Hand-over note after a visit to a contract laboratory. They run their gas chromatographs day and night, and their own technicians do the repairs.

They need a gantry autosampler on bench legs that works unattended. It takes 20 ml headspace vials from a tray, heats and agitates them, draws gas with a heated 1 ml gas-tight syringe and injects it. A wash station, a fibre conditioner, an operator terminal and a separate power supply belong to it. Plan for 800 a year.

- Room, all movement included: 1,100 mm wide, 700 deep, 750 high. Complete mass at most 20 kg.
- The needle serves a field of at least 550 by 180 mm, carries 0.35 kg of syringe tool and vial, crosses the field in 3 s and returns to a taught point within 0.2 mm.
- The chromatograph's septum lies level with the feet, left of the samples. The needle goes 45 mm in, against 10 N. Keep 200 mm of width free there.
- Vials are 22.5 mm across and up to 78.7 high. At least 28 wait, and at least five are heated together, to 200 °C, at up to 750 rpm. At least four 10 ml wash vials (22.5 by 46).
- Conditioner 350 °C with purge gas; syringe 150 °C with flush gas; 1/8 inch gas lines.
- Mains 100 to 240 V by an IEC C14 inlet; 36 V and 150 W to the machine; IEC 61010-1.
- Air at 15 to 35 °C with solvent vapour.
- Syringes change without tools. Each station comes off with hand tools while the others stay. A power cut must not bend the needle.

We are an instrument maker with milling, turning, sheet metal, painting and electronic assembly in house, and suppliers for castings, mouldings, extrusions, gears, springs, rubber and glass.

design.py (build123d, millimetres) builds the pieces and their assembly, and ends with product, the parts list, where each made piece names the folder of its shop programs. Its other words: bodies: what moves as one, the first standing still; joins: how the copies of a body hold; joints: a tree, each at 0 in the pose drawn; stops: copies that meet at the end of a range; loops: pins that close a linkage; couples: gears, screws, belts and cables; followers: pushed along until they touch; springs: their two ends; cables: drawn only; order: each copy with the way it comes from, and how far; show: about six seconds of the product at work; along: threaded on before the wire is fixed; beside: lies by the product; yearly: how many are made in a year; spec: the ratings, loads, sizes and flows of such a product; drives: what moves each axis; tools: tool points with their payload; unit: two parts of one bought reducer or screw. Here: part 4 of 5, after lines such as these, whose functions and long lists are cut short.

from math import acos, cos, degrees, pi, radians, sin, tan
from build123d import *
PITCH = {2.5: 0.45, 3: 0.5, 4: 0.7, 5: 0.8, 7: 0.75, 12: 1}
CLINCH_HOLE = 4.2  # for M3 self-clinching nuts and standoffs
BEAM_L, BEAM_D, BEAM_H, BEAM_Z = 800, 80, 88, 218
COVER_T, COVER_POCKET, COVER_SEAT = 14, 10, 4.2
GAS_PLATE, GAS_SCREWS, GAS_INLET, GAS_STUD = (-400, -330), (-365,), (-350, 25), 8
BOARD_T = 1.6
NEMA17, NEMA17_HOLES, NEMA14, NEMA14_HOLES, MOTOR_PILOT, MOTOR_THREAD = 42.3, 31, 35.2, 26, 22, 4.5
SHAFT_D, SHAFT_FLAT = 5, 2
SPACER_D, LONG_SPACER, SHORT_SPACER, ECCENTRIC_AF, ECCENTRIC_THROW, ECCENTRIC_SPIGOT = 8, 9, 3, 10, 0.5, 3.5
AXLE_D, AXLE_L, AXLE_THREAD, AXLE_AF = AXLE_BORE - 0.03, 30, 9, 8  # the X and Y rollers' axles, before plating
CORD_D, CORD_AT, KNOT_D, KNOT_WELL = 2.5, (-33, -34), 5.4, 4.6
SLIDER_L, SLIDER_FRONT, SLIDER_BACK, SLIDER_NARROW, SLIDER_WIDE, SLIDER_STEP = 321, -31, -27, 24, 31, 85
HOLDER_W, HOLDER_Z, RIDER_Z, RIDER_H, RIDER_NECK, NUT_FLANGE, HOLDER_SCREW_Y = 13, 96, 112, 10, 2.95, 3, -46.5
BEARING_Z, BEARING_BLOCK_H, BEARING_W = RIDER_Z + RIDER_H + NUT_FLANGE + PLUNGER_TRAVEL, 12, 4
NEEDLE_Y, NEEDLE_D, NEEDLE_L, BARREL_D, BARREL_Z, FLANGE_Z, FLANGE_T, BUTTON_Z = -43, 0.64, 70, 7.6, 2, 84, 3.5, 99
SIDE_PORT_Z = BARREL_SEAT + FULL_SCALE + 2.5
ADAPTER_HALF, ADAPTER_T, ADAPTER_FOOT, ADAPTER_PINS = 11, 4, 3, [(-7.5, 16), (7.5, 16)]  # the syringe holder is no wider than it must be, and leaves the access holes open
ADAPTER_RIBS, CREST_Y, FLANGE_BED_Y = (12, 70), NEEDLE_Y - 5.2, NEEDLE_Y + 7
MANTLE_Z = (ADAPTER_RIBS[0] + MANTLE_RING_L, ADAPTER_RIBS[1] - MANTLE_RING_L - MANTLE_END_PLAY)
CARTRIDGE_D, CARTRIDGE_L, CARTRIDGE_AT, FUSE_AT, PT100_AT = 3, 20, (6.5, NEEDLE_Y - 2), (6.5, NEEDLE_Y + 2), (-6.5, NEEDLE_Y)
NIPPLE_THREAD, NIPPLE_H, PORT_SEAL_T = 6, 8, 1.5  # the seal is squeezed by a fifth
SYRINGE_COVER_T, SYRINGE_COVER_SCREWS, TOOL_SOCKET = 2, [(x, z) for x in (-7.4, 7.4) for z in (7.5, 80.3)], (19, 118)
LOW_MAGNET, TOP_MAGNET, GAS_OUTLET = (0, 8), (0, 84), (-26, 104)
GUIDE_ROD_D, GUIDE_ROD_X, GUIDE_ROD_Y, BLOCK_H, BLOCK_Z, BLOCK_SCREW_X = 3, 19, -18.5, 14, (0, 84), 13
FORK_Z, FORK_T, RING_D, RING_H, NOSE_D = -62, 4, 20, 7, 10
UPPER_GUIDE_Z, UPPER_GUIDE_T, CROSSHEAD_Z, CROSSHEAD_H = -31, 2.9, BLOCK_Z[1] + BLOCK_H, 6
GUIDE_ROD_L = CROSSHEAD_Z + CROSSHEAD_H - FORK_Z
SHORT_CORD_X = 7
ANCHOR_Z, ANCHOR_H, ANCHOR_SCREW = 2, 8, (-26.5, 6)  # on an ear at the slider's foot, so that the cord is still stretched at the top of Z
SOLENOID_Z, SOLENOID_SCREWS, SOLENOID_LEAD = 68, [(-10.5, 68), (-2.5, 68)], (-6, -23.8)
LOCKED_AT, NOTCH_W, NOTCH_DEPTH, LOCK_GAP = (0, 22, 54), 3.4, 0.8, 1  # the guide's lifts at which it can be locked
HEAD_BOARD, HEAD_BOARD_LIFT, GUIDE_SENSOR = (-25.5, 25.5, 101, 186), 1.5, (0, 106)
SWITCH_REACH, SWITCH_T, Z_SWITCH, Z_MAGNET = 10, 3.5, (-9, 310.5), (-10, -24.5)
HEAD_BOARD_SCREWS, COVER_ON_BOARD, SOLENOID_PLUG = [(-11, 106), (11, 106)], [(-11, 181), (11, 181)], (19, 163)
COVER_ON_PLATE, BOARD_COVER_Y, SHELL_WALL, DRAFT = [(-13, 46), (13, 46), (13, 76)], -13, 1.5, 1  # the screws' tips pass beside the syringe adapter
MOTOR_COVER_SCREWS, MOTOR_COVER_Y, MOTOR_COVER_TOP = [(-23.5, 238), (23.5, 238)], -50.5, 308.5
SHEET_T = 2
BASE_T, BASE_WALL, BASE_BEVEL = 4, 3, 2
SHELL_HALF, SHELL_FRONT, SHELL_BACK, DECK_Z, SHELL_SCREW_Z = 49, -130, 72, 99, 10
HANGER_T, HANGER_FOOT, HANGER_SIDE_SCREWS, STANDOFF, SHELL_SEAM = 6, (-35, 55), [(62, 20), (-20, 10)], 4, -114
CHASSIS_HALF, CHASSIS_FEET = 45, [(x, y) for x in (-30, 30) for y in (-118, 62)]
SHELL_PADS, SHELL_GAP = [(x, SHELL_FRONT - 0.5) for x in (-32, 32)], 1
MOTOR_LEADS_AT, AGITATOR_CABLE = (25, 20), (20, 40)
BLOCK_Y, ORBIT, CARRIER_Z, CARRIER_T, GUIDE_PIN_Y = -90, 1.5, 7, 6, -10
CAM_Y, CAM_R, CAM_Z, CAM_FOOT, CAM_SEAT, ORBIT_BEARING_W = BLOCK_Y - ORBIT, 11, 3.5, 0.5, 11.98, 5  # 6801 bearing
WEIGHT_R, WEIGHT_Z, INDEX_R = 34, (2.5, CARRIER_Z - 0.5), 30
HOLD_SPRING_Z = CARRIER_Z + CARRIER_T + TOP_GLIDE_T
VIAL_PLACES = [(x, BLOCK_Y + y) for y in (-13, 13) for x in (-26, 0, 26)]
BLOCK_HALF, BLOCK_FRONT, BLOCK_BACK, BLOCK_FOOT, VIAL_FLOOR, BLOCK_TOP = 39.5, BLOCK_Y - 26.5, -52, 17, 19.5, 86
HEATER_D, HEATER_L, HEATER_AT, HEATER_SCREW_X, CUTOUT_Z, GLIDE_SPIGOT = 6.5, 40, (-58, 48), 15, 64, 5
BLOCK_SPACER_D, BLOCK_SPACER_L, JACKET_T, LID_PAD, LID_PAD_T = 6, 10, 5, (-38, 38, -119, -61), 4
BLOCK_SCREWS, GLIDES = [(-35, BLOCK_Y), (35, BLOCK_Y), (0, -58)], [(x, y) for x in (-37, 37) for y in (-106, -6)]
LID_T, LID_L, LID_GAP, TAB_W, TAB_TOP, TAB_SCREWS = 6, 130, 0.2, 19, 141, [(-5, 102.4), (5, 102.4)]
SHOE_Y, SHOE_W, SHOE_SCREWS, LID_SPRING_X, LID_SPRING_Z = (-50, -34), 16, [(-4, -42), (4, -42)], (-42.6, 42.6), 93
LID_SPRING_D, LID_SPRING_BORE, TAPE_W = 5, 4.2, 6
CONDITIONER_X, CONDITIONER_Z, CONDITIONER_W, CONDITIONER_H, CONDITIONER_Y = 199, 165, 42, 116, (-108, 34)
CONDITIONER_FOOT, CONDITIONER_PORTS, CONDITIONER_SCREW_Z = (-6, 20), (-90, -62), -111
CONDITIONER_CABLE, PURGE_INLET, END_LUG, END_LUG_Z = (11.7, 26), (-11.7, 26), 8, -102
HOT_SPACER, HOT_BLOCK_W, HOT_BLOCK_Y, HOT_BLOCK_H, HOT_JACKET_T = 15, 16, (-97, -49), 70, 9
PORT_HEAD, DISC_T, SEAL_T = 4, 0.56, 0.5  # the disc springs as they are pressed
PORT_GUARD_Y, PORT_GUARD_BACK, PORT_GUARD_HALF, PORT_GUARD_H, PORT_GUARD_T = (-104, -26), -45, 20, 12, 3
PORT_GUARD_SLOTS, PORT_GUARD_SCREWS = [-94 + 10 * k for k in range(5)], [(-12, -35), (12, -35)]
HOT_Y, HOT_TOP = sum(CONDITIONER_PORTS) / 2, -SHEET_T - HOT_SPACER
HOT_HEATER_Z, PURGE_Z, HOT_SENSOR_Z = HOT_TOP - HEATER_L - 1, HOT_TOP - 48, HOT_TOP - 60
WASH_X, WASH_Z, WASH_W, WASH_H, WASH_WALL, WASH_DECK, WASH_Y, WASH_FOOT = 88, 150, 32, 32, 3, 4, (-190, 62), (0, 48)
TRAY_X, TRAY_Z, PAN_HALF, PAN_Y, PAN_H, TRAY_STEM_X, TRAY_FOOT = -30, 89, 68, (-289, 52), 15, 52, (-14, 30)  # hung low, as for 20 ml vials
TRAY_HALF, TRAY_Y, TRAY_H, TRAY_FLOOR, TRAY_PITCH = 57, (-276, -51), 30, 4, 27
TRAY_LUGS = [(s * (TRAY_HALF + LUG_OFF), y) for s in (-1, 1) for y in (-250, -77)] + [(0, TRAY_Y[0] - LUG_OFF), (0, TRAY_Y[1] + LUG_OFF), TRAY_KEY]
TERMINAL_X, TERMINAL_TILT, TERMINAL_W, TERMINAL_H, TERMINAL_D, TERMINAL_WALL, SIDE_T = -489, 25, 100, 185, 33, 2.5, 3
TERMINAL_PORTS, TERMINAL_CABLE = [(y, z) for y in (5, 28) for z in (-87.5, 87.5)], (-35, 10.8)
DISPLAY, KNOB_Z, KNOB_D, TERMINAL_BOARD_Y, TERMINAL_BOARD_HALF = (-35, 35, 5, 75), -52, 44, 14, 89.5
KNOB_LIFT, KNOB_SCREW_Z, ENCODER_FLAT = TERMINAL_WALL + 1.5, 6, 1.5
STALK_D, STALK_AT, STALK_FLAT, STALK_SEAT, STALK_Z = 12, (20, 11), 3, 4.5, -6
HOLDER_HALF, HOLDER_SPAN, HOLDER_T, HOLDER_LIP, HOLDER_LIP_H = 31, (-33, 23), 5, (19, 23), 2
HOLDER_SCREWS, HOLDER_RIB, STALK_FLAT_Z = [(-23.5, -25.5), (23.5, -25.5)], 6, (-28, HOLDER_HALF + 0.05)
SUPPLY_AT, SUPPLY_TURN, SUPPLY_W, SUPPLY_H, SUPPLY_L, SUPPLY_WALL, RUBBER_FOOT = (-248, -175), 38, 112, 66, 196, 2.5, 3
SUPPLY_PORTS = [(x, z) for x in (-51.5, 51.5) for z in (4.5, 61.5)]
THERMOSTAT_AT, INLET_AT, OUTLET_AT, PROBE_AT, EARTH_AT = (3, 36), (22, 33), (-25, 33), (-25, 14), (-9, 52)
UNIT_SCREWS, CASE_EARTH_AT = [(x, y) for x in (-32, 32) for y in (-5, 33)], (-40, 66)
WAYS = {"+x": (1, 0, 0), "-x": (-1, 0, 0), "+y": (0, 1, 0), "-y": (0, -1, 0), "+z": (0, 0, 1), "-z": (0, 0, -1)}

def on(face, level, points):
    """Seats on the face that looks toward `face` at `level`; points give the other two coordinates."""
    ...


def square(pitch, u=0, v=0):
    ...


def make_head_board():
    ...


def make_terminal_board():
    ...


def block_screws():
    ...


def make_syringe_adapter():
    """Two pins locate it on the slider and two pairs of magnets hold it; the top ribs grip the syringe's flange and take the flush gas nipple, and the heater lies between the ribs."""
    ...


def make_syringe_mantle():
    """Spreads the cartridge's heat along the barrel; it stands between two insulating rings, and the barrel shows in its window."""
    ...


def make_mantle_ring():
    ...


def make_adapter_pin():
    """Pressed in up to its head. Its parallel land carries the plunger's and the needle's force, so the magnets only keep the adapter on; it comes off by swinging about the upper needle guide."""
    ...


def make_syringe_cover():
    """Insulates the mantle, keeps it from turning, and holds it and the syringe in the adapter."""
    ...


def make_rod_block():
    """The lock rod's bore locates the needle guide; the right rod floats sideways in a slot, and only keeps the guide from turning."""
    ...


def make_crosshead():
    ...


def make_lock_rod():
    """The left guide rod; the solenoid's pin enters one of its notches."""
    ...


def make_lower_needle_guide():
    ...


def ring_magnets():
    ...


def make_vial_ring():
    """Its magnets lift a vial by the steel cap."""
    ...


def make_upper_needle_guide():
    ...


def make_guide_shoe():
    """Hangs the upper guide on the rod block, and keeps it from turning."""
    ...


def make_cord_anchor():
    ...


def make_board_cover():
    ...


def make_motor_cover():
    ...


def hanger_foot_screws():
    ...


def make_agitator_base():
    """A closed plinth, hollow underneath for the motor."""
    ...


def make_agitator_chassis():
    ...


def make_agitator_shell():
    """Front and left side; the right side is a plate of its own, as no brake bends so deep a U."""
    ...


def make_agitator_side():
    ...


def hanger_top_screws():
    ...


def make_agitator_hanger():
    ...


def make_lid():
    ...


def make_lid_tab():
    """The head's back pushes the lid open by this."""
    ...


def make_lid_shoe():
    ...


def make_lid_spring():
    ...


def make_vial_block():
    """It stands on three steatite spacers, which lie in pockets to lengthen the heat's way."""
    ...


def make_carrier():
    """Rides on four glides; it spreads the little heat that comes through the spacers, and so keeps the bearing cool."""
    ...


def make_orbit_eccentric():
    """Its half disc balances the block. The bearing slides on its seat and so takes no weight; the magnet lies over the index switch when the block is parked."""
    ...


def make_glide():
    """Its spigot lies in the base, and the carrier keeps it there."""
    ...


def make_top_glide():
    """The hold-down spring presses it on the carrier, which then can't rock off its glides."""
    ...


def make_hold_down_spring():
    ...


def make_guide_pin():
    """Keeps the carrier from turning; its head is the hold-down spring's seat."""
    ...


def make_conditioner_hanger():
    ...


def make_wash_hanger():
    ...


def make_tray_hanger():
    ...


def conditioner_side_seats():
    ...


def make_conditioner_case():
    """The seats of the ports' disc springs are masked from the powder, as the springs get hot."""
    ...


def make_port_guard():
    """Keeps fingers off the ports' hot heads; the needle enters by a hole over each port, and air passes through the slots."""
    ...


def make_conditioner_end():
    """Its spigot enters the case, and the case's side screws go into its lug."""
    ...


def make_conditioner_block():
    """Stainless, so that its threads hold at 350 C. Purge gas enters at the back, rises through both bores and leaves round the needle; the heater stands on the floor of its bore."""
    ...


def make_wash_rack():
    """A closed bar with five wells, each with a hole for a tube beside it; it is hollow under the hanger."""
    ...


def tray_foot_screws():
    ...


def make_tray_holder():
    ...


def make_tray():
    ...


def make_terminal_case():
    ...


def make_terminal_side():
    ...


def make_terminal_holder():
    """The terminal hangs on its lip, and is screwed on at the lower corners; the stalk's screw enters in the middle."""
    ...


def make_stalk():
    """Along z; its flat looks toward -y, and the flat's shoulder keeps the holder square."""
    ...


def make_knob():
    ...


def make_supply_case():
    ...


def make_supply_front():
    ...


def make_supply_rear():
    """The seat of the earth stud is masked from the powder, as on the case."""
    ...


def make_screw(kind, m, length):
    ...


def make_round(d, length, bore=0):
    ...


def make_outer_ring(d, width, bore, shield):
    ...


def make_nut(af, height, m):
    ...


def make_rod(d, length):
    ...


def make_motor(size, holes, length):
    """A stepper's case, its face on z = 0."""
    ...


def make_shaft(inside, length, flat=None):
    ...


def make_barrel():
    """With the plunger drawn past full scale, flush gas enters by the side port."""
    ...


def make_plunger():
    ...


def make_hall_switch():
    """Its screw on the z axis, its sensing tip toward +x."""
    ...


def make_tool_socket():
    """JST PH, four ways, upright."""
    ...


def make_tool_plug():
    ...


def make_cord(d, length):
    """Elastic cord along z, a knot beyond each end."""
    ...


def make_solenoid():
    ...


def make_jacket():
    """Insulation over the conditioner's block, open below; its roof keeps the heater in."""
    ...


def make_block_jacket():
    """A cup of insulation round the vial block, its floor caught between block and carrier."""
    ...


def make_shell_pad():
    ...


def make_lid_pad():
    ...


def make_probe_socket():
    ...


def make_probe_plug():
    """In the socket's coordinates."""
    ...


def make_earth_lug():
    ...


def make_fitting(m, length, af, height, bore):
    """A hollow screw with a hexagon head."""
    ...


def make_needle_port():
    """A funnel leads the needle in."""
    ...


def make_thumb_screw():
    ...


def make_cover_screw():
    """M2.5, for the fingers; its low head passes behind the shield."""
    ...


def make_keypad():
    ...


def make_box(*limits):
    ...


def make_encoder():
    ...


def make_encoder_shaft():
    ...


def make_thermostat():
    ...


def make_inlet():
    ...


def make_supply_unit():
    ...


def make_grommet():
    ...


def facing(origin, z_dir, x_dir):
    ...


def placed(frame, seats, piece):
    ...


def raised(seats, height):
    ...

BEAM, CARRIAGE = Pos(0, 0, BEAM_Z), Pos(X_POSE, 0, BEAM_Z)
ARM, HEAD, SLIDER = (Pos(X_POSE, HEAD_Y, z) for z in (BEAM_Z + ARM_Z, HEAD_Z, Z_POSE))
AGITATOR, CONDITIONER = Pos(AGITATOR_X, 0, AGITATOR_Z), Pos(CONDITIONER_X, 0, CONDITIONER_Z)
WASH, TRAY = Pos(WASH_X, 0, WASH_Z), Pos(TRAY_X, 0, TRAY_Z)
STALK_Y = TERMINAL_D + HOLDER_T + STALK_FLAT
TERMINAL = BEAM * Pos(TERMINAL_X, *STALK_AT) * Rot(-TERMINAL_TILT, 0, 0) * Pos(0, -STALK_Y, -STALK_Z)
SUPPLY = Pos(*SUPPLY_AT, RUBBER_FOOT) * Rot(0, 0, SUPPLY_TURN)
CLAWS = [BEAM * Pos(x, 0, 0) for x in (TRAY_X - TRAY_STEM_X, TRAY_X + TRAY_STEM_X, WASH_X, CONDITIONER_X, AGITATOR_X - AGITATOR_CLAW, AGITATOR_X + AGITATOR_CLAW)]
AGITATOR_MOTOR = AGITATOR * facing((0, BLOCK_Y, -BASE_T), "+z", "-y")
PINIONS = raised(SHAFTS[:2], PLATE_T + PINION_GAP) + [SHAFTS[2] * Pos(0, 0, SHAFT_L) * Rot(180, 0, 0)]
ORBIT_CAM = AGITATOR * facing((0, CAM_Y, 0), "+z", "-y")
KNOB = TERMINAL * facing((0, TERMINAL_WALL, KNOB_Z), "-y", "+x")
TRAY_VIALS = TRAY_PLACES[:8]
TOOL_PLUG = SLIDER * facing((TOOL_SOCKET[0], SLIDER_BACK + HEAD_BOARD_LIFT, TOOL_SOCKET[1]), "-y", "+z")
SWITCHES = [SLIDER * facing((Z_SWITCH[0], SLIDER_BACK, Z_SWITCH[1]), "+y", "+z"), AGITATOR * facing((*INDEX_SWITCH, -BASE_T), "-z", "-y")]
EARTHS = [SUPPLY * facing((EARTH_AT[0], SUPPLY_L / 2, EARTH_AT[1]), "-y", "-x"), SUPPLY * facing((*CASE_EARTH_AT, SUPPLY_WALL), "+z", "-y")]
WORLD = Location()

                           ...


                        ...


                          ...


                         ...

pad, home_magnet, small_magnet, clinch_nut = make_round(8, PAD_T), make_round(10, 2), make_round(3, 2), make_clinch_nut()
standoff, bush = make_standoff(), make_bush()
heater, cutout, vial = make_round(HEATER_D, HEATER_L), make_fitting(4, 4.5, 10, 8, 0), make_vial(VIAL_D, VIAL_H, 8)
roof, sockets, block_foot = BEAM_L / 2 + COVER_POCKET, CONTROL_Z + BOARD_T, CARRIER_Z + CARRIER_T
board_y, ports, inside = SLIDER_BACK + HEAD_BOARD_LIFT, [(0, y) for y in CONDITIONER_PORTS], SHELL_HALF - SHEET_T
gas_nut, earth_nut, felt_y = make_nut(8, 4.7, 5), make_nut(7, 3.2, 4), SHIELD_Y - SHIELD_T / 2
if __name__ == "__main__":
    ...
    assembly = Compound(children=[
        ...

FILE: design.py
        *placed(SLIDER, on("+z", RIDER_Z + RIDER_H + NUT_FLANGE, [(0, HOLDER_SCREW_Y)]), flush(3, 20)),  # Holder screw
        *placed(SLIDER, [Pos(0, 0, z) for z in BLOCK_Z], make_rod_block()),  # Rod block
        *placed(SLIDER, on("-y", SLIDER_FRONT, block_screws()), flush(3, 12)),  # Rod block screw
        SLIDER * make_solenoid(),  # Solenoid-1
        *placed(SLIDER, on("-x", -3, [(GUIDE_ROD_Y, SOLENOID_Z)]), make_round(3, GUIDE_ROD_X - GUIDE_ROD_D / 2 - LOCK_GAP - 3)),  # Solenoid pin
        *placed(SLIDER, on("-y", SLIDER_FRONT, SOLENOID_SCREWS), flush(3, 8)),  # Solenoid screw
        SLIDER * make_lower_needle_guide(),  # Lower needle guide-1
        SLIDER * Pos(-GUIDE_ROD_X, GUIDE_ROD_Y, FORK_Z) * make_lock_rod(),  # Lock rod-1
        SLIDER * Pos(GUIDE_ROD_X, GUIDE_ROD_Y, FORK_Z) * make_rod(GUIDE_ROD_D, GUIDE_ROD_L),  # Guide rod-1
        SLIDER * Pos(0, 0, CROSSHEAD_Z) * make_crosshead(),  # Crosshead-1
        SLIDER * Pos(0, NEEDLE_Y, FORK_Z - RING_H) * make_vial_ring(),  # Vial ring-1
        *placed(SLIDER * Pos(0, NEEDLE_Y, 0), on("+z", FORK_Z - RING_H, ring_magnets()), small_magnet),  # Small magnet
        *placed(SLIDER, on("+y", GUIDE_ROD_Y - 3, [(GUIDE_SENSOR[0], CROSSHEAD_Z + CROSSHEAD_H / 2)]), small_magnet),  # Small magnet
        SLIDER * Pos(0, 0, UPPER_GUIDE_Z) * make_upper_needle_guide(),  # Upper needle guide-1
        SLIDER * Pos(0, GUIDE_ROD_Y, UPPER_GUIDE_Z) * make_rod(GUIDE_ROD_D, BLOCK_H + 5 - UPPER_GUIDE_Z),  # Upper guide rod-1
        SLIDER * Pos(0, 0, BLOCK_H) * make_guide_shoe(),  # Guide shoe-1
        SLIDER * Pos(SHORT_CORD_X, GUIDE_ROD_Y, 0) * make_cord(CORD_D, CROSSHEAD_Z + CROSSHEAD_H),  # Short cord-1
        SLIDER * make_cord_anchor(),  # Cord anchor-1
        *placed(SLIDER, on("-y", SLIDER_FRONT - 6, [ANCHOR_SCREW]), button(3, 10)),  # Anchor screw
        *placed(SLIDER, on("-y", SLIDER_FRONT, [GAS_OUTLET]), make_fitting(3, 3.5, 6, 10, 0)),  # Gas coupling
        SLIDER * facing((0, board_y, 0), "+y", "-x") * make_head_board(),  # Head board-1
        TOOL_PLUG * make_tool_socket(),  # Tool socket-1
        TOOL_PLUG * make_tool_plug(),  # Tool plug-1
        *placed(WORLD, SWITCHES, make_hall_switch()),  # Hall switch
        *placed(WORLD, raised(SWITCHES, SWITCH_T), button(3, 8)),  # Switch screw
        *placed(SLIDER, on("+y", SLIDER_BACK, HEAD_BOARD_SCREWS + COVER_ON_BOARD), make_round(5, HEAD_BOARD_LIFT, 2.7)),  # Board spacer
        *placed(SLIDER, on("+y", board_y + BOARD_T, HEAD_BOARD_SCREWS), button(2.5, 6)),  # Board screw
        SLIDER * make_board_cover(),  # Board cover-1
        *placed(SLIDER, on("+y", BOARD_COVER_Y, COVER_ON_PLATE + COVER_ON_BOARD), button(2.5, 18)),  # Board cover screw
        SLIDER * make_motor_cover(),  # Motor cover-1
        *placed(SLIDER, on("+y", SLIDER_BACK, MOTOR_COVER_SCREWS), make_screw("TAPPING", 2.9, 13)),  # Motor cover screw
        SLIDER * make_syringe_adapter(),  # Syringe adapter-1
        *placed(SLIDER, on("+y", SLIDER_FRONT - ADAPTER_T, ADAPTER_PINS), make_adapter_pin()),  # Adapter pin

        *placed(SLIDER, on("-y", SLIDER_FRONT + 2.1, [LOW_MAGNET]) + on("+y", SLIDER_FRONT - 2.1, [LOW_MAGNET]), make_round(8, 2)),  # Tool magnet
        *placed(SLIDER, on("-y", SLIDER_FRONT + 3.1, [TOP_MAGNET]) + on("+y", SLIDER_FRONT - 3.1, [TOP_MAGNET]), make_round(12, 3)),  # Top tool magnet
        SLIDER * make_syringe_mantle(),  # Syringe mantle-1
        *placed(SLIDER, [Pos(0, NEEDLE_Y, z) for z in (ADAPTER_RIBS[0], MANTLE_Z[1])], make_mantle_ring()),  # Mantle ring
        *placed(SLIDER, on("-z", MANTLE_Z[1], [CARTRIDGE_AT]), make_round(CARTRIDGE_D, CARTRIDGE_L)),  # Syringe heater
        *placed(SLIDER, on("-z", MANTLE_Z[1], [FUSE_AT]), make_round(CARTRIDGE_D, 10)),  # Syringe fuse
        *placed(SLIDER, on("-z", MANTLE_Z[1], [PT100_AT]), make_round(CARTRIDGE_D, 15)),  # Syringe sensor
        *placed(SLIDER, on("-x", -ADAPTER_HALF, [(NEEDLE_Y, SIDE_PORT_Z)]), make_fitting(5, NIPPLE_THREAD, 7, NIPPLE_H, 1)),  # Flush nipple
        *placed(SLIDER, on("+x", NIPPLE_THREAD - ADAPTER_HALF - 0.15, [(NEEDLE_Y, SIDE_PORT_Z)]), make_round(4, PORT_SEAL_T, 1)),  # Port seal
        SLIDER * make_syringe_cover(),  # Syringe cover-1
        *placed(SLIDER, on("-y", CREST_Y - SYRINGE_COVER_T, SYRINGE_COVER_SCREWS), make_cover_screw()),  # Syringe cover screw
        SLIDER * Pos(0, NEEDLE_Y, 0) * make_barrel(),  # Syringe barrel-1
        SLIDER * Pos(0, NEEDLE_Y, BARREL_Z - NEEDLE_L) * make_round(NEEDLE_D, NEEDLE_L + 8),  # Needle-1
        SLIDER * Pos(0, NEEDLE_Y, 0) * make_plunger(),  # Plunger-1

        AGITATOR * make_agitator_base(),  # Agitator base-1
        *placed(AGITATOR, on("+z", 0, [MOTOR_LEADS_AT]), bush),  # Cable bush
        AGITATOR_MOTOR * make_motor(NEMA17, NEMA17_HOLES, 16),  # Agitator motor-1
        AGITATOR_MOTOR * make_shaft(16, BASE_T + CARRIER_Z + ORBIT_BEARING_W, 5),  # Agitator motor shaft-1
        *placed(AGITATOR, on("+z", 0, square(NEMA17_HOLES, 0, BLOCK_Y)) + on("-z", -BASE_T, [(0, GUIDE_PIN_Y)] + CHASSIS_FEET), button(3, 8)),  # Base screw
        *placed(AGITATOR, on("+z", 0, GLIDES), make_glide()),  # Glide
        AGITATOR * Pos(0, GUIDE_PIN_Y, 0) * make_guide_pin(),  # Guide pin-1
        AGITATOR * Pos(0, GUIDE_PIN_Y, block_foot) * make_top_glide(),  # Top glide-1
        AGITATOR * Pos(0, GUIDE_PIN_Y, HOLD_SPRING_Z) * make_hold_down_spring(),  # Hold-down spring-1
        ORBIT_CAM * make_orbit_eccentric(),  # Orbit eccentric-1
        *placed(ORBIT_CAM, on("+x", SHAFT_FLAT - ORBIT + 6, [(0, CAM_Z)]), grub(3, 6)),  # Eccentric screw
        *placed(ORBIT_CAM, on("+z", WEIGHT_Z[0], [(-ORBIT - INDEX_R, 0)]), make_round(6, 2)),  # Index magnet
        ORBIT_CAM * Pos(0, 0, CARRIER_Z) * make_outer_ring(21, ORBIT_BEARING_W, 15, 18),  # Orbit bearing outer-1
        ORBIT_CAM * Pos(0, 0, CARRIER_Z) * make_round(14.9, ORBIT_BEARING_W, 12),  # Orbit bearing inner-1
        AGITATOR * make_carrier(),  # Carrier-1
        *placed(AGITATOR, on("+z", block_foot, BLOCK_SCREWS), make_round(BLOCK_SPACER_D, BLOCK_SPACER_L, 3.2)),  # Block spacer
        AGITATOR * make_block_jacket(),  # Block jacket-1
        AGITATOR * make_vial_block(),  # Vial block-1
        *placed(AGITATOR, on("-z", CARRIER_Z, BLOCK_SCREWS), flush(3, 25)),  # Block screw
        *placed(AGITATOR, on("+x", -HEATER_L / 2, [HEATER_AT]), heater),  # Heater
        *placed(AGITATOR, on("+y", HEATER_AT[0] + HEATER_D / 2 + 4, [(HEATER_SCREW_X, HEATER_AT[1])]), grub(3, 4)),  # Heater screw
        *placed(AGITATOR, on("+y", BLOCK_BACK, [(0, CUTOUT_Z)]), cutout),  # Thermal cut-out
        *placed(AGITATOR, on("+z", VIAL_FLOOR, VIAL_PLACES), vial),  # Headspace vial
        AGITATOR * make_agitator_chassis(),  # Agitator chassis-1
        *placed(AGITATOR, on("+z", SHEET_T, CHASSIS_FEET) + on("+y", SHELL_FRONT + 2 * SHEET_T, [(0, SHELL_SCREW_Z)]), clinch_nut),  # Clinch nut
        *placed(AGITATOR, on("+y", SHELL_BACK, [AGITATOR_CABLE]), bush),  # Cable bush
        *placed(AGITATOR, on("+z", 0, SHELL_PADS), make_shell_pad()),  # Shell pad
        AGITATOR * make_agitator_shell(),  # Agitator shell-1
        AGITATOR * make_agitator_side(),  # Agitator side-1
        *placed(AGITATOR, on("+x", -inside, HANGER_SIDE_SCREWS) + on("-x", inside, HANGER_SIDE_SCREWS), clinch_nut),  # Clinch nut
        *placed(AGITATOR, on("-y", SHELL_FRONT, [(0, SHELL_SCREW_Z)]), button(3, 6)),  # Short screw
        AGITATOR * make_lid(),  # Lid-1
        AGITATOR * make_lid_pad(),  # Lid pad-1
        *placed(AGITATOR, [Pos(s * (CHASSIS_HALF - TAPE_W / 2), SHELL_FRONT, DECK_Z) for s in (-1, 1)], make_box(-TAPE_W / 2, TAPE_W / 2, 5, LID_L - 5, 0, LID_GAP)),  # Glide tape
        AGITATOR * make_lid_tab(),  # Lid tab-1
        *placed(AGITATOR, on("-y", SHELL_FRONT - SHEET_T, TAB_SCREWS), button(3, 8)),  # Tab screw
        AGITATOR * make_lid_shoe(),  # Lid shoe-1
        *placed(AGITATOR, on("-z", DECK_Z - SHEET_T - LID_GAP - 6, SHOE_SCREWS), button(3, 14)),  # Shoe screw
        *placed(AGITATOR, on("+y", SHELL_FRONT + 2 * SHEET_T, [(x, LID_SPRING_Z) for x in LID_SPRING_X]), make_lid_spring()),  # Lid spring
        *placed(AGITATOR, [Pos(s * (SHELL_HALF + HANGER_T / 2), 0, 0) for s in (-1, 1)], make_agitator_hanger()),  # Agitator hanger
        *placed(AGITATOR, on("-z", -BASE_T, hanger_foot_screws()), button(3, 12)),  # Hanger foot screw
        *placed(AGITATOR, on("-x", -SHELL_HALF - HANGER_T, HANGER_SIDE_SCREWS) + on("+x", SHELL_HALF + HANGER_T, HANGER_SIDE_SCREWS), button(3, 10)),  # Shell screw
        *placed(AGITATOR, on("+x", -SHELL_HALF, hanger_top_screws()) + on("-x", SHELL_HALF, hanger_top_screws()), standoff),  # Standoff
        *placed(AGITATOR, on("-x", -SHELL_HALF - HANGER_T, hanger_top_screws()) + on("+x", SHELL_HALF + HANGER_T, hanger_top_screws()), button(4, 14)),  # Hanger top screw

        CONDITIONER * make_conditioner_case(),  # Conditioner case-1
        *placed(CONDITIONER, [Pos(0, CONDITIONER_Y[0], 0), Pos(0, CONDITIONER_Y[1], 0) * Rot(0, 0, 180)], make_conditioner_end()),  # Conditioner end
        *placed(CONDITIONER, on("-y", CONDITIONER_Y[0] - SHEET_T, [(0, CONDITIONER_SCREW_Z)]) + on("+y", CONDITIONER_Y[1] + SHEET_T, [(0, CONDITIONER_SCREW_Z)]), button(3, 8)),  # Conditioner screw
        *placed(CONDITIONER, conditioner_side_seats(), button(3, 8)),  # Conditioner screw
        CONDITIONER * make_conditioner_block(),  # Conditioner block-1
        CONDITIONER * make_jacket(),  # Insulation jacket-1
        *placed(CONDITIONER, on("+z", HOT_TOP, ports), make_round(SPACER_D, HOT_SPACER, 5.2)),  # Ceramic spacer
        *placed(CONDITIONER, on("+z", 0, ports), make_round(10, DISC_T, 5.2)),  # Disc spring
        *placed(CONDITIONER, on("+z", DISC_T, ports), make_needle_port()),  # Needle port
        CONDITIONER * make_port_guard(),  # Port guard-1
        *placed(CONDITIONER, on("-z", -SHEET_T, PORT_GUARD_SCREWS), clinch_nut),  # Clinch nut
        *placed(CONDITIONER, on("+z", PORT_GUARD_T, PORT_GUARD_SCREWS), button(3, 8)),  # Conditioner screw
        *placed(CONDITIONER, on("+z", HOT_HEATER_Z, [(0, HOT_Y)]), heater),  # Heater
        *placed(CONDITIONER, on("+y", HOT_BLOCK_Y[1], [(0, PURGE_Z)]), make_round(7.5, SEAL_T, 5.2)),  # Purge seal
        *placed(CONDITIONER, on("+y", HOT_BLOCK_Y[1] + SEAL_T, [(0, PURGE_Z)]), make_fitting(5, 5, 8, 10, 1)),  # Purge fitting
        *placed(CONDITIONER, on("+z", 0, [PURGE_INLET]), make_fitting(5, GAS_STUD, 11, 14, 2)),  # Purge inlet
        *placed(CONDITIONER, on("-z", -SHEET_T, [PURGE_INLET]), gas_nut),  # Gas nut
        *placed(CONDITIONER, on("+z", 0, [CONDITIONER_CABLE]), bush),  # Cable bush
        *placed(CONDITIONER, on("+y", HOT_BLOCK_Y[1], [(0, HOT_SENSOR_Z)]), cutout),  # Hot thermal cut-out
        CONDITIONER * make_conditioner_hanger(),  # Conditioner hanger-1
        WASH * make_wash_rack(),  # Wash rack-1
        WASH * make_wash_hanger(),  # Wash hanger-1
        TRAY * make_tray_holder(),  # Tray holder-1
        *placed(TRAY, [Pos(s * TRAY_STEM_X, 0, 0) for s in (-1, 1)], make_tray_hanger()),  # Tray hanger
        *placed(TRAY, on("-z", -SHEET_T, tray_foot_screws()), button(4, 10)),  # Module screw
        *placed(WASH, on("-z", -WASH_DECK, [(0, y) for y in WASH_FOOT]), button(4, 12)),  # Wash rack screw
        *placed(CONDITIONER, on("-z", -SHEET_T, [(0, y) for y in CONDITIONER_FOOT]), button(4, 10)),  # Module screw
        *placed(TRAY, on("+z", -SHEET_T, TRAY_LUGS), make_round(CLINCH_HOLE, 8, 3)),  # Tray lug
        TRAY * make_tray(),  # Tray-1
        *placed(TRAY, on("+z", TRAY_FLOOR, TRAY_VIALS), vial),  # Headspace vial

        TERMINAL * make_terminal_case(),  # Terminal case-1
        *placed(TERMINAL, [Pos(-TERMINAL_W / 2, 0, 0) * Rot(0, 180, 0), Pos(TERMINAL_W / 2, 0, 0)], make_terminal_side()),  # Terminal side
        *placed(TERMINAL, on("-x", -TERMINAL_W / 2 - SIDE_T, TERMINAL_PORTS) + on("+x", TERMINAL_W / 2 + SIDE_T, TERMINAL_PORTS), flush(3, 10)),  # Terminal screw
        TERMINAL * facing((0, TERMINAL_BOARD_Y + BOARD_T, 0), "-y", "+x") * make_terminal_board(),  # Terminal board-1
        TERMINAL * make_box(DISPLAY[0] - 5, DISPLAY[1] + 5, TERMINAL_WALL + 0.3, TERMINAL_BOARD_Y, DISPLAY[2] - 5, DISPLAY[3] + 5),  # Display-1
        TERMINAL * make_keypad(),  # Keypad-1
        KNOB * make_encoder(),  # Encoder-1
        KNOB * make_encoder_shaft(),  # Encoder shaft-1
        KNOB * Pos(0, 0, TERMINAL_WALL) * make_nut(10, 2, 7),  # Encoder nut-1
        KNOB * Pos(0, 0, KNOB_LIFT) * make_knob(),  # Knob-1
        *placed(KNOB, on("-y", -ENCODER_FLAT - 6, [(0, KNOB_LIFT + KNOB_SCREW_Z)]), grub(3, 6)),  # Knob screw
        *placed(TERMINAL, on("-z", -TERMINAL_H / 2, [TERMINAL_CABLE]), make_grommet()),  # Grommet
        TERMINAL * make_terminal_holder(),  # Terminal holder-1
        *placed(TERMINAL, on("+y", TERMINAL_D + HOLDER_T, HOLDER_SCREWS), button(4, 10)),  # Terminal holder screw
        TERMINAL * facing((0, STALK_Y, STALK_Z), "+x", "-z") * make_stalk(),  # Stalk-1
        *placed(TERMINAL, on("+y", STALK_Y + STALK_SEAT, [(0, STALK_Z)]), cap(4, 12)),  # Stalk screw
        *placed(BEAM, on("-z", STALK_AT[1] - STALK_D / 2 - 20, [(-BEAM_L / 2 - COVER_T / 2, STALK_AT[0])]), make_thumb_screw()),  # Thumb screw

        SUPPLY * make_supply_case(),  # Supply case-1
        SUPPLY * make_supply_front(),  # Supply front-1
        SUPPLY * make_supply_rear(),  # Supply rear-1
        *placed(SUPPLY, on("-y", -SUPPLY_L / 2 - SHEET_T, SUPPLY_PORTS) + on("+y", SUPPLY_L / 2 + SHEET_T, SUPPLY_PORTS), button(3, 10)),  # Supply screw
        *placed(SUPPLY, on("+y", SUPPLY_L / 2 + SHEET_T, [EARTH_AT]) + on("-z", 0, [CASE_EARTH_AT]), button(4, 12)),  # Earth stud
        *placed(WORLD, EARTHS, make_round(8, 0.5, 4.3)),  # Earth washer
        *placed(WORLD, raised(EARTHS, 0.5) + raised(EARTHS, 4.5), earth_nut),  # Earth nut
        *placed(WORLD, raised(EARTHS, 3.7), make_earth_lug()),  # Earth lug
        SUPPLY * make_supply_unit(),  # Supply unit-1
        *placed(SUPPLY, on("-z", 0, UNIT_SCREWS), button(3, 6)),  # Unit screw
        SUPPLY * Pos(THERMOSTAT_AT[0], -SUPPLY_L / 2 - SHEET_T, THERMOSTAT_AT[1]) * make_thermostat(),  # Thermostat-1
        SUPPLY * Pos(INLET_AT[0], SUPPLY_L / 2 + SHEET_T, INLET_AT[1]) * make_inlet(),  # Mains inlet-1
        *placed(SUPPLY, on("+y", SUPPLY_L / 2 + SHEET_T, [OUTLET_AT]), bush),  # Cable bush
        *placed(SUPPLY, on("+y", SUPPLY_L / 2 + SHEET_T, [PROBE_AT]), make_probe_socket()),  # Probe socket
        *placed(SUPPLY, on("+y", SUPPLY_L / 2 + SHEET_T, [PROBE_AT]), make_probe_plug()),  # Conditioner plug
        *placed(SUPPLY, on("-y", SUPPLY_L / 2, [PROBE_AT]), make_nut(14, 3, 12)),  # Probe socket nut
        *placed(SUPPLY, [Pos(x, y, -RUBBER_FOOT) for x in (-42, 42) for y in (-80, 80)], make_round(10, RUBBER_FOOT)),  # Rubber foot
    ])


# ================================================================ product

def each(name, first, last=None):
    """Copies 1 to first, or first to last."""
    return [f"{name}-{k}" for k in (range(first, last + 1) if last else range(1, first + 1))]


def point(frame, *xyz):
    return [round(v, 3) for v in (frame * Pos(*xyz)).position]


def way(frame, face):
    return [round(v, 5) for v in (frame * Pos(*WAYS[face])).position - frame.position]


def put(copies, face=None, travel=30, frame=WORLD, **more):
    step = {"put": [copies] if isinstance(copies, str) else copies, **more}
    return {**step, "from": way(frame, face), "travel": travel} if face else step


def group(name, steps, face=None, travel=30, frame=WORLD, **more):
    return [{"group": name, "steps": steps}, put("@" + name, face, travel, frame, **more)]


def members(steps):
    return [c for step in steps for c in (members(step["steps"]) if "group" in step else step["put"]) if c[0] != "@"]


def join(copies, other, how):
    return [[c, other, how] for c in ([copies] if isinstance(copies, str) else copies)]


def rollers(spacers, eccentrics, wheels, axles, first, face, back):
    return [put(spacers + eccentrics, face, 15), put(wheels, face, 15), put(axles, face, 35),
            put(each("Axle washer", first, first + 3), back, 12), put(each("Axle nut", first, first + 3), back, 12)]


def laid_in(name, ways, out):
    """Two rods, each brought along the chamber and then laid sideways into the epoxy in its seat."""
    return [put(f"{name}-{k}", path=[[7 * v for v in WAYS[face]], out]) for k, face in enumerate(ways, 1)]


def claw_steps(k, screws=True):
    hang = [put(f"Claw-{k}", "+z"), put(each("Hanger screw", 2 * k - 1, 2 * k), "+z")] if screws else []
    return hang + [put(f"Jaw-{k}", "+z"), put(f"Claw screw-{k}", "+y", 35)]


CARRIAGE_STEPS = [
    put("X plate-1"), put(["X motor-1", "X motor shaft-1"], "+y", 25), put(each("Motor screw", 4), "-y", 15),
    put("Pinion-1", "-y", 20), put("Pinion screw-1", "+x", 25, PINIONS[0]), put("Yoke-1", "+y", 45), put(each("Plate screw", 4), "-y", 20),
    *rollers(each("Long spacer", 2), each("Long eccentric", 2), each("X roller", 4), each("Long axle", 4), 1, "-y", "+y"),
    put("Sensor board-1", "+z", 12), put(each("Board screw", 2), "+z", 12)]
Y_DRIVE_STEPS = [
    put("Y plate-1"), put(["Y motor-1", "Y motor shaft-1"], "+x", 25), put(each("Motor screw", 5, 8), "-x", 15), put("Pinion-2", "-x", 20), put("Pinion screw-2", "+x", 25, PINIONS[1]),
    *rollers(each("Long spacer", 3, 4), each("Long eccentric", 3, 4), each("Roller", 4), each("Long axle", 5, 8), 5, "-x", "+x"),
    put("Cable clip-1", "+x"), put("Sensor board-2", "+z", 12), put(each("Board screw", 3, 4), "+z", 12)]
CARRIAGE_CLOSING = [put(each("Post screw", 2), "-z"), put("Ribbon cover-1", "+y"), put(each("Ribbon cover screw", 2), "+y")]
ARM_STEPS = [
    put("Arm-1"), *laid_in("Y rod", ("+z", "-z"), [0, 330, 0]), put("Home magnet-2", "-z", 70),
    *group("arm front", [put("Arm front cover-1"), put(["Pad-1", "Ribbon coupler-1"], "+y")], "-y"), put(each("Arm cover screw", 4), "-y")]
ARM_CLOSING = [*group("arm rear", [put("Arm rear cover-1"), put("Pad-2", "-y")], "+y"), put(each("Arm cover screw", 5, 8), "+y")]
HOUSING_STEPS = [
    put("Head housing-1"), *laid_in("Z rod", ("+x", "-x"), [0, 0, 445]),
    *group("stop", [put("Slider stop-1"), put("Pad-3", "+z")], "-z"), put(each("Stop screw", 2), "+y")]
HEAD_CLOSING = [*group("cap", [put("Top cap-1"), put(["Cap pad-1", "Cap nut-1", "Home magnet-3"], "-z")], "+z"), put("Cap screw-1", "+y")]
IN_MANTLE = ["Syringe heater-1", "Syringe fuse-1", "Syringe sensor-1"]
RIDER_STEPS = [put("Plunger rider-1"), put("Lead nut-1", "+z"), put("Plunger holder-1", "-z"), put("Holder screw-1", "+z")]
FORK_STEPS = [put("Lower needle guide-1"), put(["Lock rod-1", "Guide rod-1"], "+z"), put("Vial ring-1", "-z"), put(each("Small magnet", 3), "-z")]
SLIDER_STEPS = [
    put("Slider-1"), *rollers(each("Short spacer", 2), each("Short eccentric", 2), each("Roller", 5, 8), each("Short axle", 4), 9, "+y", "-y"),
    *group("rider", RIDER_STEPS, path=[[0, 0, BEARING_Z + BEARING_BLOCK_H + 1.5 - RIDER_Z], [0, -20, 0]]),
    *group("Z drive", [put("Z bracket-1"), put(["Z motor-1", "Z motor shaft-1"], "-x", 25), put(each("Motor screw", 9, 12), "+x", 15),
                       put("Z pinion-1", "+x", 20), put("Pinion screw-3", "+x", 25, PINIONS[2])], "-y", 40),
    *group("plunger drive", [put("Plunger bracket-1"), put(["Plunger motor-1", "Plunger motor shaft-1"], "+z", 20), put(each("Plunger motor screw", 4), "-z", 15),
                             put("Motor gear-1", "-z", 15)], "-y", 40),
    put(each("Bracket screw", 4), "+y"),
    *group("bearing", [put("Bearing block-1"), put(["Screw bearing outer-2", "Screw bearing inner-2"], "-z", 15), put(["Screw bearing outer-1", "Screw bearing inner-1"], "-z", 15),
                       put("Screw gear-1", "+z")], "-y"),
    put(each("Bearing block screw", 2), "+y"), put("Lead screw-1", "-z", 125), put("Gear screw-1", "+y"),
    put("Motor cover-1", "-y"), put(each("Motor cover screw", 2), "+y"),
    put(each("Rod block", 2), "+y"), put(each("Rod block screw", 4), "-y"), put(["Solenoid-1", "Solenoid pin-1"], "+y"), put(each("Solenoid screw", 2), "-y"),
    put("Cord anchor-1", "-y"), put(["Anchor screw-1", "Gas coupling-1", "Tool magnet-1", "Top tool magnet-1"], "-y"),
    *group("adapter", [put("Syringe adapter-1"), put(each("Adapter pin", 2), "-y"), put(["Tool magnet-2", "Top tool magnet-2"], "+y")], "-y"),
    *group("syringe", [put(["Syringe barrel-1", "Needle-1", "Plunger-1"]), put("Mantle ring-2", "-z", 150),
                       *group("mantle", [put("Syringe mantle-1"), put(IN_MANTLE, "+z")], "-z", 150), put("Mantle ring-1", "-z", 100)], "-y"),
    put("Syringe cover-1", "-y"), put(each("Syringe cover screw", 4), "-y"), put("Port seal-1", "-x", 12), put("Flush nipple-1", "-x", 12),
    put(each("Board spacer", 4), "+y"), *group("head board", [put("Head board-1"), put("Tool socket-1", "-y")], "+y"), put(each("Board screw", 5, 6), "+y"), put("Tool plug-1", "-y"),
    put("Hall switch-1", "+y"), put("Switch screw-1", "+y"),
    *group("upper guide", [put("Upper needle guide-1"), put("Upper guide rod-1", "+z")], "-z", 90), put("Guide shoe-1", path=[[0, 0, 8], [0, 20, 0]]),
    *group("fork", FORK_STEPS, "-z", 180), *group("crosshead", [put("Crosshead-1"), put("Small magnet-4", "-y")], path=[[0, 0, 8], [0, 20, 0]]),
    put("Short cord-1", in_place="threaded"), put("Board cover-1", "+y"), put(each("Board cover screw", 5), "+y")]
SHAKER_STEPS = [
    put("Carrier-1"), put(["Orbit bearing outer-1", "Orbit bearing inner-1"], "-z"), put(each("Block spacer", 3), "+z"), put("Block jacket-1", "+z"),
    *group("block", [put("Vial block-1"), put("Heater-1", "+x", 70)], "+z", 80), put(each("Block screw", 3), "-z"), put(["Heater screw-1", "Thermal cut-out-1"], "+y")]
LID_STEPS = [*group("lid", [put("Lid-1"), put(each("Glide tape", 2) + ["Lid pad-1"], "-z")], "+z"), put("Lid shoe-1", "-z", 110), put(each("Shoe screw", 2), "-z", 110)]
TAB_STEPS = [put("Lid tab-1", "-y"), put(each("Tab screw", 2), "-y")]
AGITATOR_STEPS = [
    put("Agitator base-1"), put(["Agitator motor-1", "Agitator motor shaft-1"], "-z"), put(each("Base screw", 4), "+z"),
    put(each("Glide", len(GLIDES)) + ["Cable bush-1"], "+z"),
    *group("cam", [put("Orbit eccentric-1"), put("Index magnet-1", "-z")], "+z"), put("Eccentric screw-1", "-y", 15), put("Hall switch-2", "-z"), put("Switch screw-2", "-z"),
    *group("shaker", SHAKER_STEPS, "+z"), put("Top glide-1", "+z"), put("Hold-down spring-1", "+z"), put("Guide pin-1", "+z", 35), put("Base screw-5", "-z"),
    put(each("Headspace vial", 6), "+z", 80),
    *group("deck", [put("Agitator chassis-1"), put(each("Clinch nut", 4), "+z"), put("Clinch nut-5", "+y"), *LID_STEPS,
                    put("Cable bush-2", "+y")], path=[[0, 0, 3], [0, -0.1, 0], [-130, 0, 0]]),
    put(each("Base screw", 6, 9), "-z"), put("Lid spring-1", "-x"), put("Lid spring-2", "+x"), put(each("Shell pad", 2), "-y"),
    *group("shell", [put("Agitator shell-1"), put(each("Clinch nut", 6, 7), "+x")], "-y", 210), put("Short screw-1", "-y"),
    *group("side", [put("Agitator side-1"), put(each("Clinch nut", 8, 9), "-x")], "+x"), *TAB_STEPS,
    put("Agitator hanger-1", "-x"), put("Agitator hanger-2", "+x"), put(each("Hanger foot screw", 4), "-z"), put(each("Shell screw", 2), "-x"), put(each("Shell screw", 3, 4), "+x"),
    put(each("Standoff", 4), "+z"), put(each("Claw", 5, 6), "+z"), put(each("Hanger top screw", 2), "-x"), put(each("Hanger top screw", 3, 4), "+x"),
    *claw_steps(5, False), *claw_steps(6, False)]
CONDITIONER_STEPS = [
    put("Conditioner case-1"), put(each("Clinch nut", 10, 11), "-z", 12), put(["Cable bush-3", "Purge inlet-1"], "+z"), put("Gas nut-2", "-z", 12), put("Conditioner hanger-1", "+z"), put(each("Module screw", 5, 6), "-z", 130),
    *group("hot block", [put("Conditioner block-1"), put("Heater-2", "+z", 50), put("Insulation jacket-1", "+z", 90),
                         put(["Hot thermal cut-out-1", "Purge seal-1"], "+y"), put("Purge fitting-1", "+y"), put(each("Ceramic spacer", 2), "+z")], "-y", 85),
    put(each("Disc spring", 2), "+z"), put(each("Needle port", 2), "+z"), put("Port guard-1", "+z"), put(each("Conditioner screw", 7, 8), "+z"), put("Conditioner end-1", "-y"), put("Conditioner end-2", "+y"), put("Conditioner screw-1", "-y"), put("Conditioner screw-2", "+y"),
    put(each("Conditioner screw", 3, 4), "-x"), put(each("Conditioner screw", 5, 6), "+x"), *claw_steps(4)]
WASH_STEPS = [put("Wash rack-1"), put("Wash hanger-1", "+z"), put(each("Wash rack screw", 2), "-z", 45), *claw_steps(3)]
TRAY_STEPS = [put("Tray holder-1"), put(each("Tray lug", len(TRAY_LUGS)), "-z"), put(each("Tray hanger", 2), "+z"), put(each("Module screw", 4), "-z"), *claw_steps(1), *claw_steps(2)]
CONTROL_STEPS = [
    put("Control board-1"), put(each("Socket", 2) + each("Module socket", 2) + ["Terminal jack-1", "Power socket-1", "Heat bar-1"], "+z"), put(each("Heat bar screw", 7, 8), "-z"),
    put("Control panel-1", "+y"), put(each("Heat bar screw", 6), "+y")]
TERMINAL_STEPS = [
    put("Terminal case-1"), put(["Encoder-1", "Encoder shaft-1"], path=[[15.5 * v for v in way(TERMINAL, "+y")], [70, 0, 0]]), put("Encoder nut-1", "-y", 20, TERMINAL),
    *group("display", [put("Terminal board-1"), put("Display-1", "-y", 20, TERMINAL)], "+x", 110), put("Keypad-1", "-y", 20, TERMINAL), put("Knob-1", "-y", 20, TERMINAL),
    put("Knob screw-1", "-z", 25, TERMINAL), put("Grommet-1", "-z", 15, TERMINAL),
    put("Terminal side-1", "-x"), put("Terminal side-2", "+x"), put(each("Terminal screw", 4), "-x"), put(each("Terminal screw", 5, 8), "+x"),
    *group("holder", [put("Terminal holder-1"), put("Stalk-1", "+y", 20, TERMINAL), put("Stalk screw-1", "+y", 20, TERMINAL)], "+y", 20, TERMINAL),
    put(each("Terminal holder screw", 2), "+y", 20, TERMINAL)]


def earth_steps(k, outside, inside):
    """The first nut locks the stud; the second holds the lug."""
    return [put(f"Earth stud-{k}", outside, 14, SUPPLY), *[put(copy, inside, 12, SUPPLY) for copy in (f"Earth washer-{k}", f"Earth nut-{k}", f"Earth lug-{k}", f"Earth nut-{k + 2}")]]

SUPPLY_STEPS = [
    put("Supply case-1"), *earth_steps(2, "-z", "+z"), put("Supply unit-1", "-y", 150, SUPPLY), put(each("Unit screw", 4), "-z", 10), put(each("Rubber foot", 4), "-z", 10),
    put("Supply front-1", "-y", 20, SUPPLY),
    *group("earth", [put("Supply rear-1"), *earth_steps(1, "+y", "-y"), put("Probe socket-1", "+y", 20, SUPPLY), put("Probe socket nut-1", "-y", 20, SUPPLY)], "+y", 20, SUPPLY),
    put(each("Supply screw", 4), "-y", 20, SUPPLY), put(each("Supply screw", 5, 8), "+y", 20, SUPPLY),
    put("Thermostat-1", "-y", 70, SUPPLY), put(["Mains inlet-1", "Cable bush-4"], "+y", 35, SUPPLY)]


def leg_steps(k):
    return [put(f"Leg-{k}"), put(f"Leg sole-{k}", "-z"), put(f"Foot-{k}", "-z"), put(each("Foot screw", 2 * k - 1, 2 * k), "-z"),
            put(f"Leg claw-{k}", "+z"), put(each("Leg screw", 2 * k - 1, 2 * k), "+z"), put(f"Leg jaw-{k}", "+z"), put(f"Claw screw-{k + len(CLAWS)}", "+y", 35)]


IN_TRAY = each("Headspace vial", len(VIAL_PLACES) + 1, len(VIAL_PLACES) + len(TRAY_VIALS))
# Each rack is laid into mesh with its pinion, slid in together with it, and then screwed down; so no pinion has to turn on its way in.
ARM_AND_HEAD = [
    *ARM_STEPS, *group("Y drive", Y_DRIVE_STEPS + [put("Y rack-1", "-z", 10)], "+y", 330), put(each("Rack screw", 3), "-z"), *ARM_CLOSING,
    *group("housing", HOUSING_STEPS, "-y"), put(each("Head screw", 3), "-y", 70),
    *group("slider", SLIDER_STEPS + [put("Z rack-1", "+y", 10)], "+z", 650), put(each("Rack screw", 4, 6), "+y"),
    *group("shield", [put("Shield-1"), put(each("Shield pad", 2), "-y")], "+z", 440), put("Shield knob-1", "-y"), *HEAD_CLOSING, put("Long cord-1", in_place="threaded")]
ORDER = [
    put("Beam-1"), *laid_in("X rod", ("+z", "-z"), [810, 0, 0]), put("Home magnet-1", "-x", 50),
    *group("carriage", CARRIAGE_STEPS + [put("X rack-1", "-z", 10)], "+x", 810), put(each("X rack screw", 3), "-z", 45),
    *group("control", CONTROL_STEPS, "+y", 90), put("Blind cover-1", "+y"),
    *group("gas inlet", [put("Gas plate-1"), put("Gas fitting-1", "+y"), put(["Gas nut-1", "Flush valve-1"], "-y"), put(each("Valve screw", 2), "+y")], "+y"), put(each("Panel screw", 14), "+y"),
    *group("tray holder", TRAY_STEPS, "-x", 460), *group("wash station", WASH_STEPS, "+x", 340), *group("conditioner", CONDITIONER_STEPS, "+x", 240),
    *group("agitator", AGITATOR_STEPS, "+x", 180), *group("left leg", leg_steps(1), "-x", 40), *group("right leg", leg_steps(2), "+x", 40),
    *group("left cover", [put("End cover-1"), put("Buffer-1", "+x")], "-x"), put(each("End cover screw", 4), "-x"),
    *group("right cover", [put("End cover-2"), put("Buffer-2", "-x")], "+x"), put(each("End cover screw", 5, 8), "+x"),
    *group("arm and head", ARM_AND_HEAD, "+z"), *CARRIAGE_CLOSING,
    *group("terminal", TERMINAL_STEPS, "-x", 30), put("Thumb screw-1", "-z"),
    put("Tray-1", "+z"), put(IN_TRAY, "+z"), *group("supply", SUPPLY_STEPS, "-y", 100),
    put(["Module plug-1", "Terminal plug-1", "Power plug-1"], "+y"), put("Conditioner plug-1", "+y", 15, SUPPLY)]

MOVERS = {
    "x rotor": ["X motor shaft-1", "Pinion-1", "Pinion screw-1"],
    "y rotor": ["Y motor shaft-1", "Pinion-2", "Pinion screw-2"],
    "z rotor": ["Z motor shaft-1", "Z pinion-1", "Pinion screw-3"],
    "plunger rotor": ["Plunger motor shaft-1", "Motor gear-1"],
    "lead screw": ["Lead screw-1", "Screw gear-1", "Gear screw-1", *each("Screw bearing inner", 2)],
    "plunger": members(RIDER_STEPS) + ["Plunger-1"],
    "needle guide": members(FORK_STEPS) + ["Crosshead-1", "Small magnet-4"],
    "upper guide": ["Upper needle guide-1", "Upper guide rod-1", "Guide shoe-1"],
    "guide lock": ["Solenoid pin-1"],
    "shield": ["Shield-1", "Shield knob-1", *each("Shield pad", 2)],
    "agitator rotor": ["Agitator motor shaft-1", "Orbit eccentric-1", "Eccentric screw-1", "Index magnet-1", "Orbit bearing inner-1"],
    "lid": members(LID_STEPS + TAB_STEPS),
    "knob": ["Encoder shaft-1", "Knob-1", "Knob screw-1"]}


def link(steps):
    return [c for c in members(steps) if not any(c in copies for copies in MOVERS.values())]


def made(name, material, finish, **more):
    return {name: {"folder": name.lower().replace(" ", "_").replace("-", "_"), "material": material, "finish": finish, **more}}


def all_made(names, material, finish):
    return {k: v for name in names for k, v in made(name, material, finish).items()}


def standard(size, *names):
    return {name: {"bought": size, "finish": "zinc steel"} for name in names}


def unit(name, finish, grams, material="mild steel S235", **more):
    return {"bought": name, "finish": finish, "material": material, "grams": grams, **more}


def thread(male, m, start, end):
    return {"male": male, "d": m, "pitch": PITCH[m], "from": list(start), "to": list(end)}


def stepper(name, title, holes, grams):
    threads = [thread(False, 3, (x, y, 0), (x, y, -MOTOR_THREAD)) for x, y in square(holes)]
    return {name: unit(title, "blackened steel", grams - 5, threads=threads), name + " shaft": unit(title, "stainless steel 304", 5)}


WHITE, RED, BLACK = "#e6e4da paint", "#a81428 anodised aluminium", "#161618 anodised aluminium"
PROFILE, BAR, SHEET, STEEL, POM = "aluminium 6063-T6", "aluminium 6061-T6", "aluminium 5052-H32", "stainless steel 303", "acetal (POM)"
SYRINGE, SOLENOID, ENCODER = "gas-tight headspace syringe 1 ml, 60 mm scale, with a side port above it", "push solenoid 36 V 2 W with return spring", "rotary encoder with detents and push switch"
LEAD_SET = "lead screw 5 x 2 with flanged nut"
PIECES = {
    **all_made(["Beam", "Leg", "Arm", "Head housing", "Terminal case"], PROFILE, WHITE),
    **made("Conditioner case", PROFILE, "#b83040 paint"), **made("Conditioner end", BAR, "#b83040 paint"), **all_made(["Agitator shell", "Agitator side"], SHEET, RED),
    **made("Supply case", PROFILE, "#f0f0f2 paint"), **all_made(["Supply front", "Supply rear"], SHEET, "#f0f0f2 paint"),
    **all_made(["End cover", "Foot", "Leg sole", "Leg claw", "Leg jaw", "Claw", "Jaw", "Arm front cover", "Arm rear cover", "Agitator hanger", "Lid", "Lid tab", "Conditioner hanger", "Wash hanger",
                "Tray hanger", "Terminal side", "Terminal holder", "Agitator base", "Wash rack"], BAR, WHITE),
    **all_made(["Control panel", "Blind cover", "Gas plate", "Agitator chassis", "Tray holder"], SHEET, WHITE),
    **all_made(["X plate", "Yoke", "Y plate", "Slider", "Z bracket", "Plunger bracket", "Bearing block", "Slider stop", "Cord anchor", "Crosshead",
                "Lower needle guide", "Upper needle guide", "Guide shoe", "Syringe adapter"], BAR, BLACK),
    **all_made(["Heat bar", "Vial block", "Syringe mantle", "Stalk", "Knob"], BAR, "aluminium"),
    **made("Plunger holder", BAR, "#d09a18 anodised aluminium"), **made("Vial ring", BAR, "#d01828 anodised aluminium"),
    **all_made(["X rack", "Y rack", "Z rack"], "free-cutting steel 11SMnPb30", "zinc steel"),
    **all_made(["Pinion", "Z pinion", "Motor gear", "Screw gear", "Guide pin", "Orbit eccentric"], "brass C360", "brass"),
    **all_made(["Long spacer", "Short spacer", "Standoff", "Long eccentric", "Short eccentric", "Adapter pin", "Conditioner block"], STEEL, "stainless steel 304"),
    **made("Ribbon cover", "stainless steel 304", "stainless steel 304"), **all_made(["Lid spring", "Hold-down spring"], "stainless steel 304", "stainless steel 304"), **made("Lock rod", "stainless steel 420", "chrome"),
    **made("Rod block", POM, "black plastic"), **made("Plunger rider", POM, "white plastic"), **made("Tray", "PP", "#9a9c9e plastic"),
    **all_made(["Glide", "Top glide", "Syringe cover", "Mantle ring", "Port guard"], "PTFE", "black plastic"),  # the bearing grade with 25 % of carbon
    **made("Lid shoe", "PTFE", "white plastic"), **made("Carrier", BAR, "#55534c anodised aluminium"),
    **all_made(["Board cover", "Motor cover", "Shield knob"], "ABS", "black plastic"), **made("Top cap", "ABS", "#e6e4da plastic"),
    **made("Shield", "acrylic", "#10161e plastic"),
    **all_made(["Control board", "Head board", "Sensor board", "Terminal board"], "FR4", "#1c6b34 plastic"),
    **made("Long axle", "free-cutting steel 11SMnPb30", "zinc steel", threads=[thread(True, 5, (0, 0, -AXLE_L), (0, 0, AXLE_THREAD - AXLE_L))]),

    "Syringe cover screw": unit("knurled thumb screw M2.5 x 6, head 9 x 4", "stainless steel 304", 2, STEEL, threads=[thread(True, 2.5, (0, 0, 0), (0, 0, -6))]),
    **standard("ISO7380 M2.5x6", "Board screw"), **standard("ISO7380 M2.5x12", "Bracket screw"), **standard("ISO7380 M2.5x18", "Board cover screw"),
    **standard("ISO7380 M3x6", "Short screw", "Panel screw", "Ribbon cover screw", "Unit screw", "Motor screw", "Valve screw"),
    **standard("ISO7380 M3x8", "Heat bar screw", "Tab screw", "Cap screw", "Conditioner screw", "Switch screw", "Base screw"),
    **standard("ISO7380 M3x10", "Bearing block screw", "Anchor screw", "Shell screw", "Supply screw"),
    **standard("ISO7380 M3x12", "X rack screw", "Hanger foot screw"), **standard("ISO7380 M3x14", "Shoe screw"),
    **standard("ISO7380 M4x10", "Module screw", "Terminal holder screw"), **standard("ISO7380 M4x12", "Earth stud", "Wash rack screw"), **standard("ISO7380 M4x14", "Hanger top screw"),
    **standard("ISO4017 M5x25", "Short axle"),
    **standard("ISO4762 M4x12", "Stalk screw"), **standard("ISO4762 M4x16", "Post screw"), **standard("ISO4762 M4x25", "End cover screw"),
    **standard("ISO10642 M3x6", "Rack screw"), **standard("ISO10642 M3x8", "Solenoid screw", "Plunger motor screw"), **standard("ISO10642 M3x10", "Stop screw", "Terminal screw"),
    **standard("ISO10642 M3x12", "Rod block screw"), **standard("ISO10642 M3x20", "Holder screw", "Arm cover screw"),
    **standard("ISO10642 M4x12", "Hanger screw", "Plate screw", "Head screw"), "Block screw": {"bought": "ISO10642 M3x25", "finish": "stainless steel 304"},
    **standard("ISO10642 M5x20", "Leg screw"), **standard("ISO10642 M5x25", "Foot screw"), **standard("ISO10642 M4x30", "Claw screw"),
    **standard("ISO4026 M3x4", "Gear screw", "Heater screw"), **standard("ISO4026 M3x5", "Pinion screw"), **standard("ISO4026 M3x6", "Eccentric screw", "Knob screw"),
    **standard("TAPPING 2.9x13", "Motor cover screw"), **standard("CLINCH M3", "Clinch nut"), **standard("STANDOFF M3x8", "Tray lug"),
    **standard("ISO4032 M3", "Cap nut"), **standard("ISO4032 M4", "Earth nut"), **standard("ISO4032 M5", "Gas nut"),
    **standard("ISO7089 M5", "Axle washer"), **standard("ISO7040 M5", "Axle nut"),
    **standard("BEARING 684", "Screw bearing outer", "Screw bearing inner"), **standard("BEARING 6801", "Orbit bearing outer", "Orbit bearing inner"),
    **standard("MAGNET 10x2", "Home magnet"), **standard("MAGNET 8x2", "Tool magnet"),
    **standard("MAGNET 12x3", "Top tool magnet"), **standard("MAGNET 3x2", "Small magnet"), **standard("MAGNET 6x2", "Index magnet"),

    **stepper("X motor", "stepper motor NEMA 17 x 37, 0.42 N m, 1.2 A", NEMA17_HOLES, 280), **stepper("Y motor", "stepper motor NEMA 17 x 28, 0.25 N m, 1 A", NEMA17_HOLES, 190),
    **stepper("Z motor", "stepper motor NEMA 17 x 37, 0.42 N m, 1.2 A", NEMA17_HOLES, 280), **stepper("Plunger motor", "stepper motor NEMA 14 x 28, 0.1 N m, 0.6 A", NEMA14_HOLES, 130),
    **stepper("Agitator motor", "flat stepper motor NEMA 17 x 16, 0.09 N m, 0.8 A", NEMA17_HOLES, 110),
    "X rod": unit("hardened and ground shaft 6 h6 x 796", "chrome", 177, "hardened shaft steel"),
    "Y rod": unit("hardened and ground shaft 6 h6 x 320", "chrome", 71, "hardened shaft steel"),
    "Z rod": unit("hardened and ground shaft 6 h6 x 436", "chrome", 97, "hardened shaft steel"),
    "Guide rod": unit("hardened and ground shaft 3 h6 x 166", "chrome", 9, "stainless steel 420"),
    "Upper guide rod": unit("hardened and ground shaft 3 h6 x 50", "chrome", 3, "stainless steel 420"),
    "X roller": unit("U-groove track roller, double-row angular-contact ball bearing, 5 x 28 x 8", "chrome", 26, "bearing steel 100Cr6"),
    "Roller": unit("U-groove ball-bearing track roller 5 x 17 x 8", "chrome", 9, "bearing steel 100Cr6"),
    "Lead screw": unit(LEAD_SET, "stainless steel 304", 14, STEEL), "Lead nut": unit(LEAD_SET, "#a01828 plastic", 1, POM),
    "Buffer": unit("rubber buffer 10 x 18", "black rubber", 2, "rubber"), "Pad": unit("rubber buffer 8 x 4.5", "black rubber", 0.3, "rubber"),
    "Rubber foot": unit("self-adhesive rubber foot 10 x 3", "black rubber", 0.3, "rubber"), "Cap pad": unit("self-adhesive rubber foot 10 x 3", "black rubber", 0.3, "rubber"),
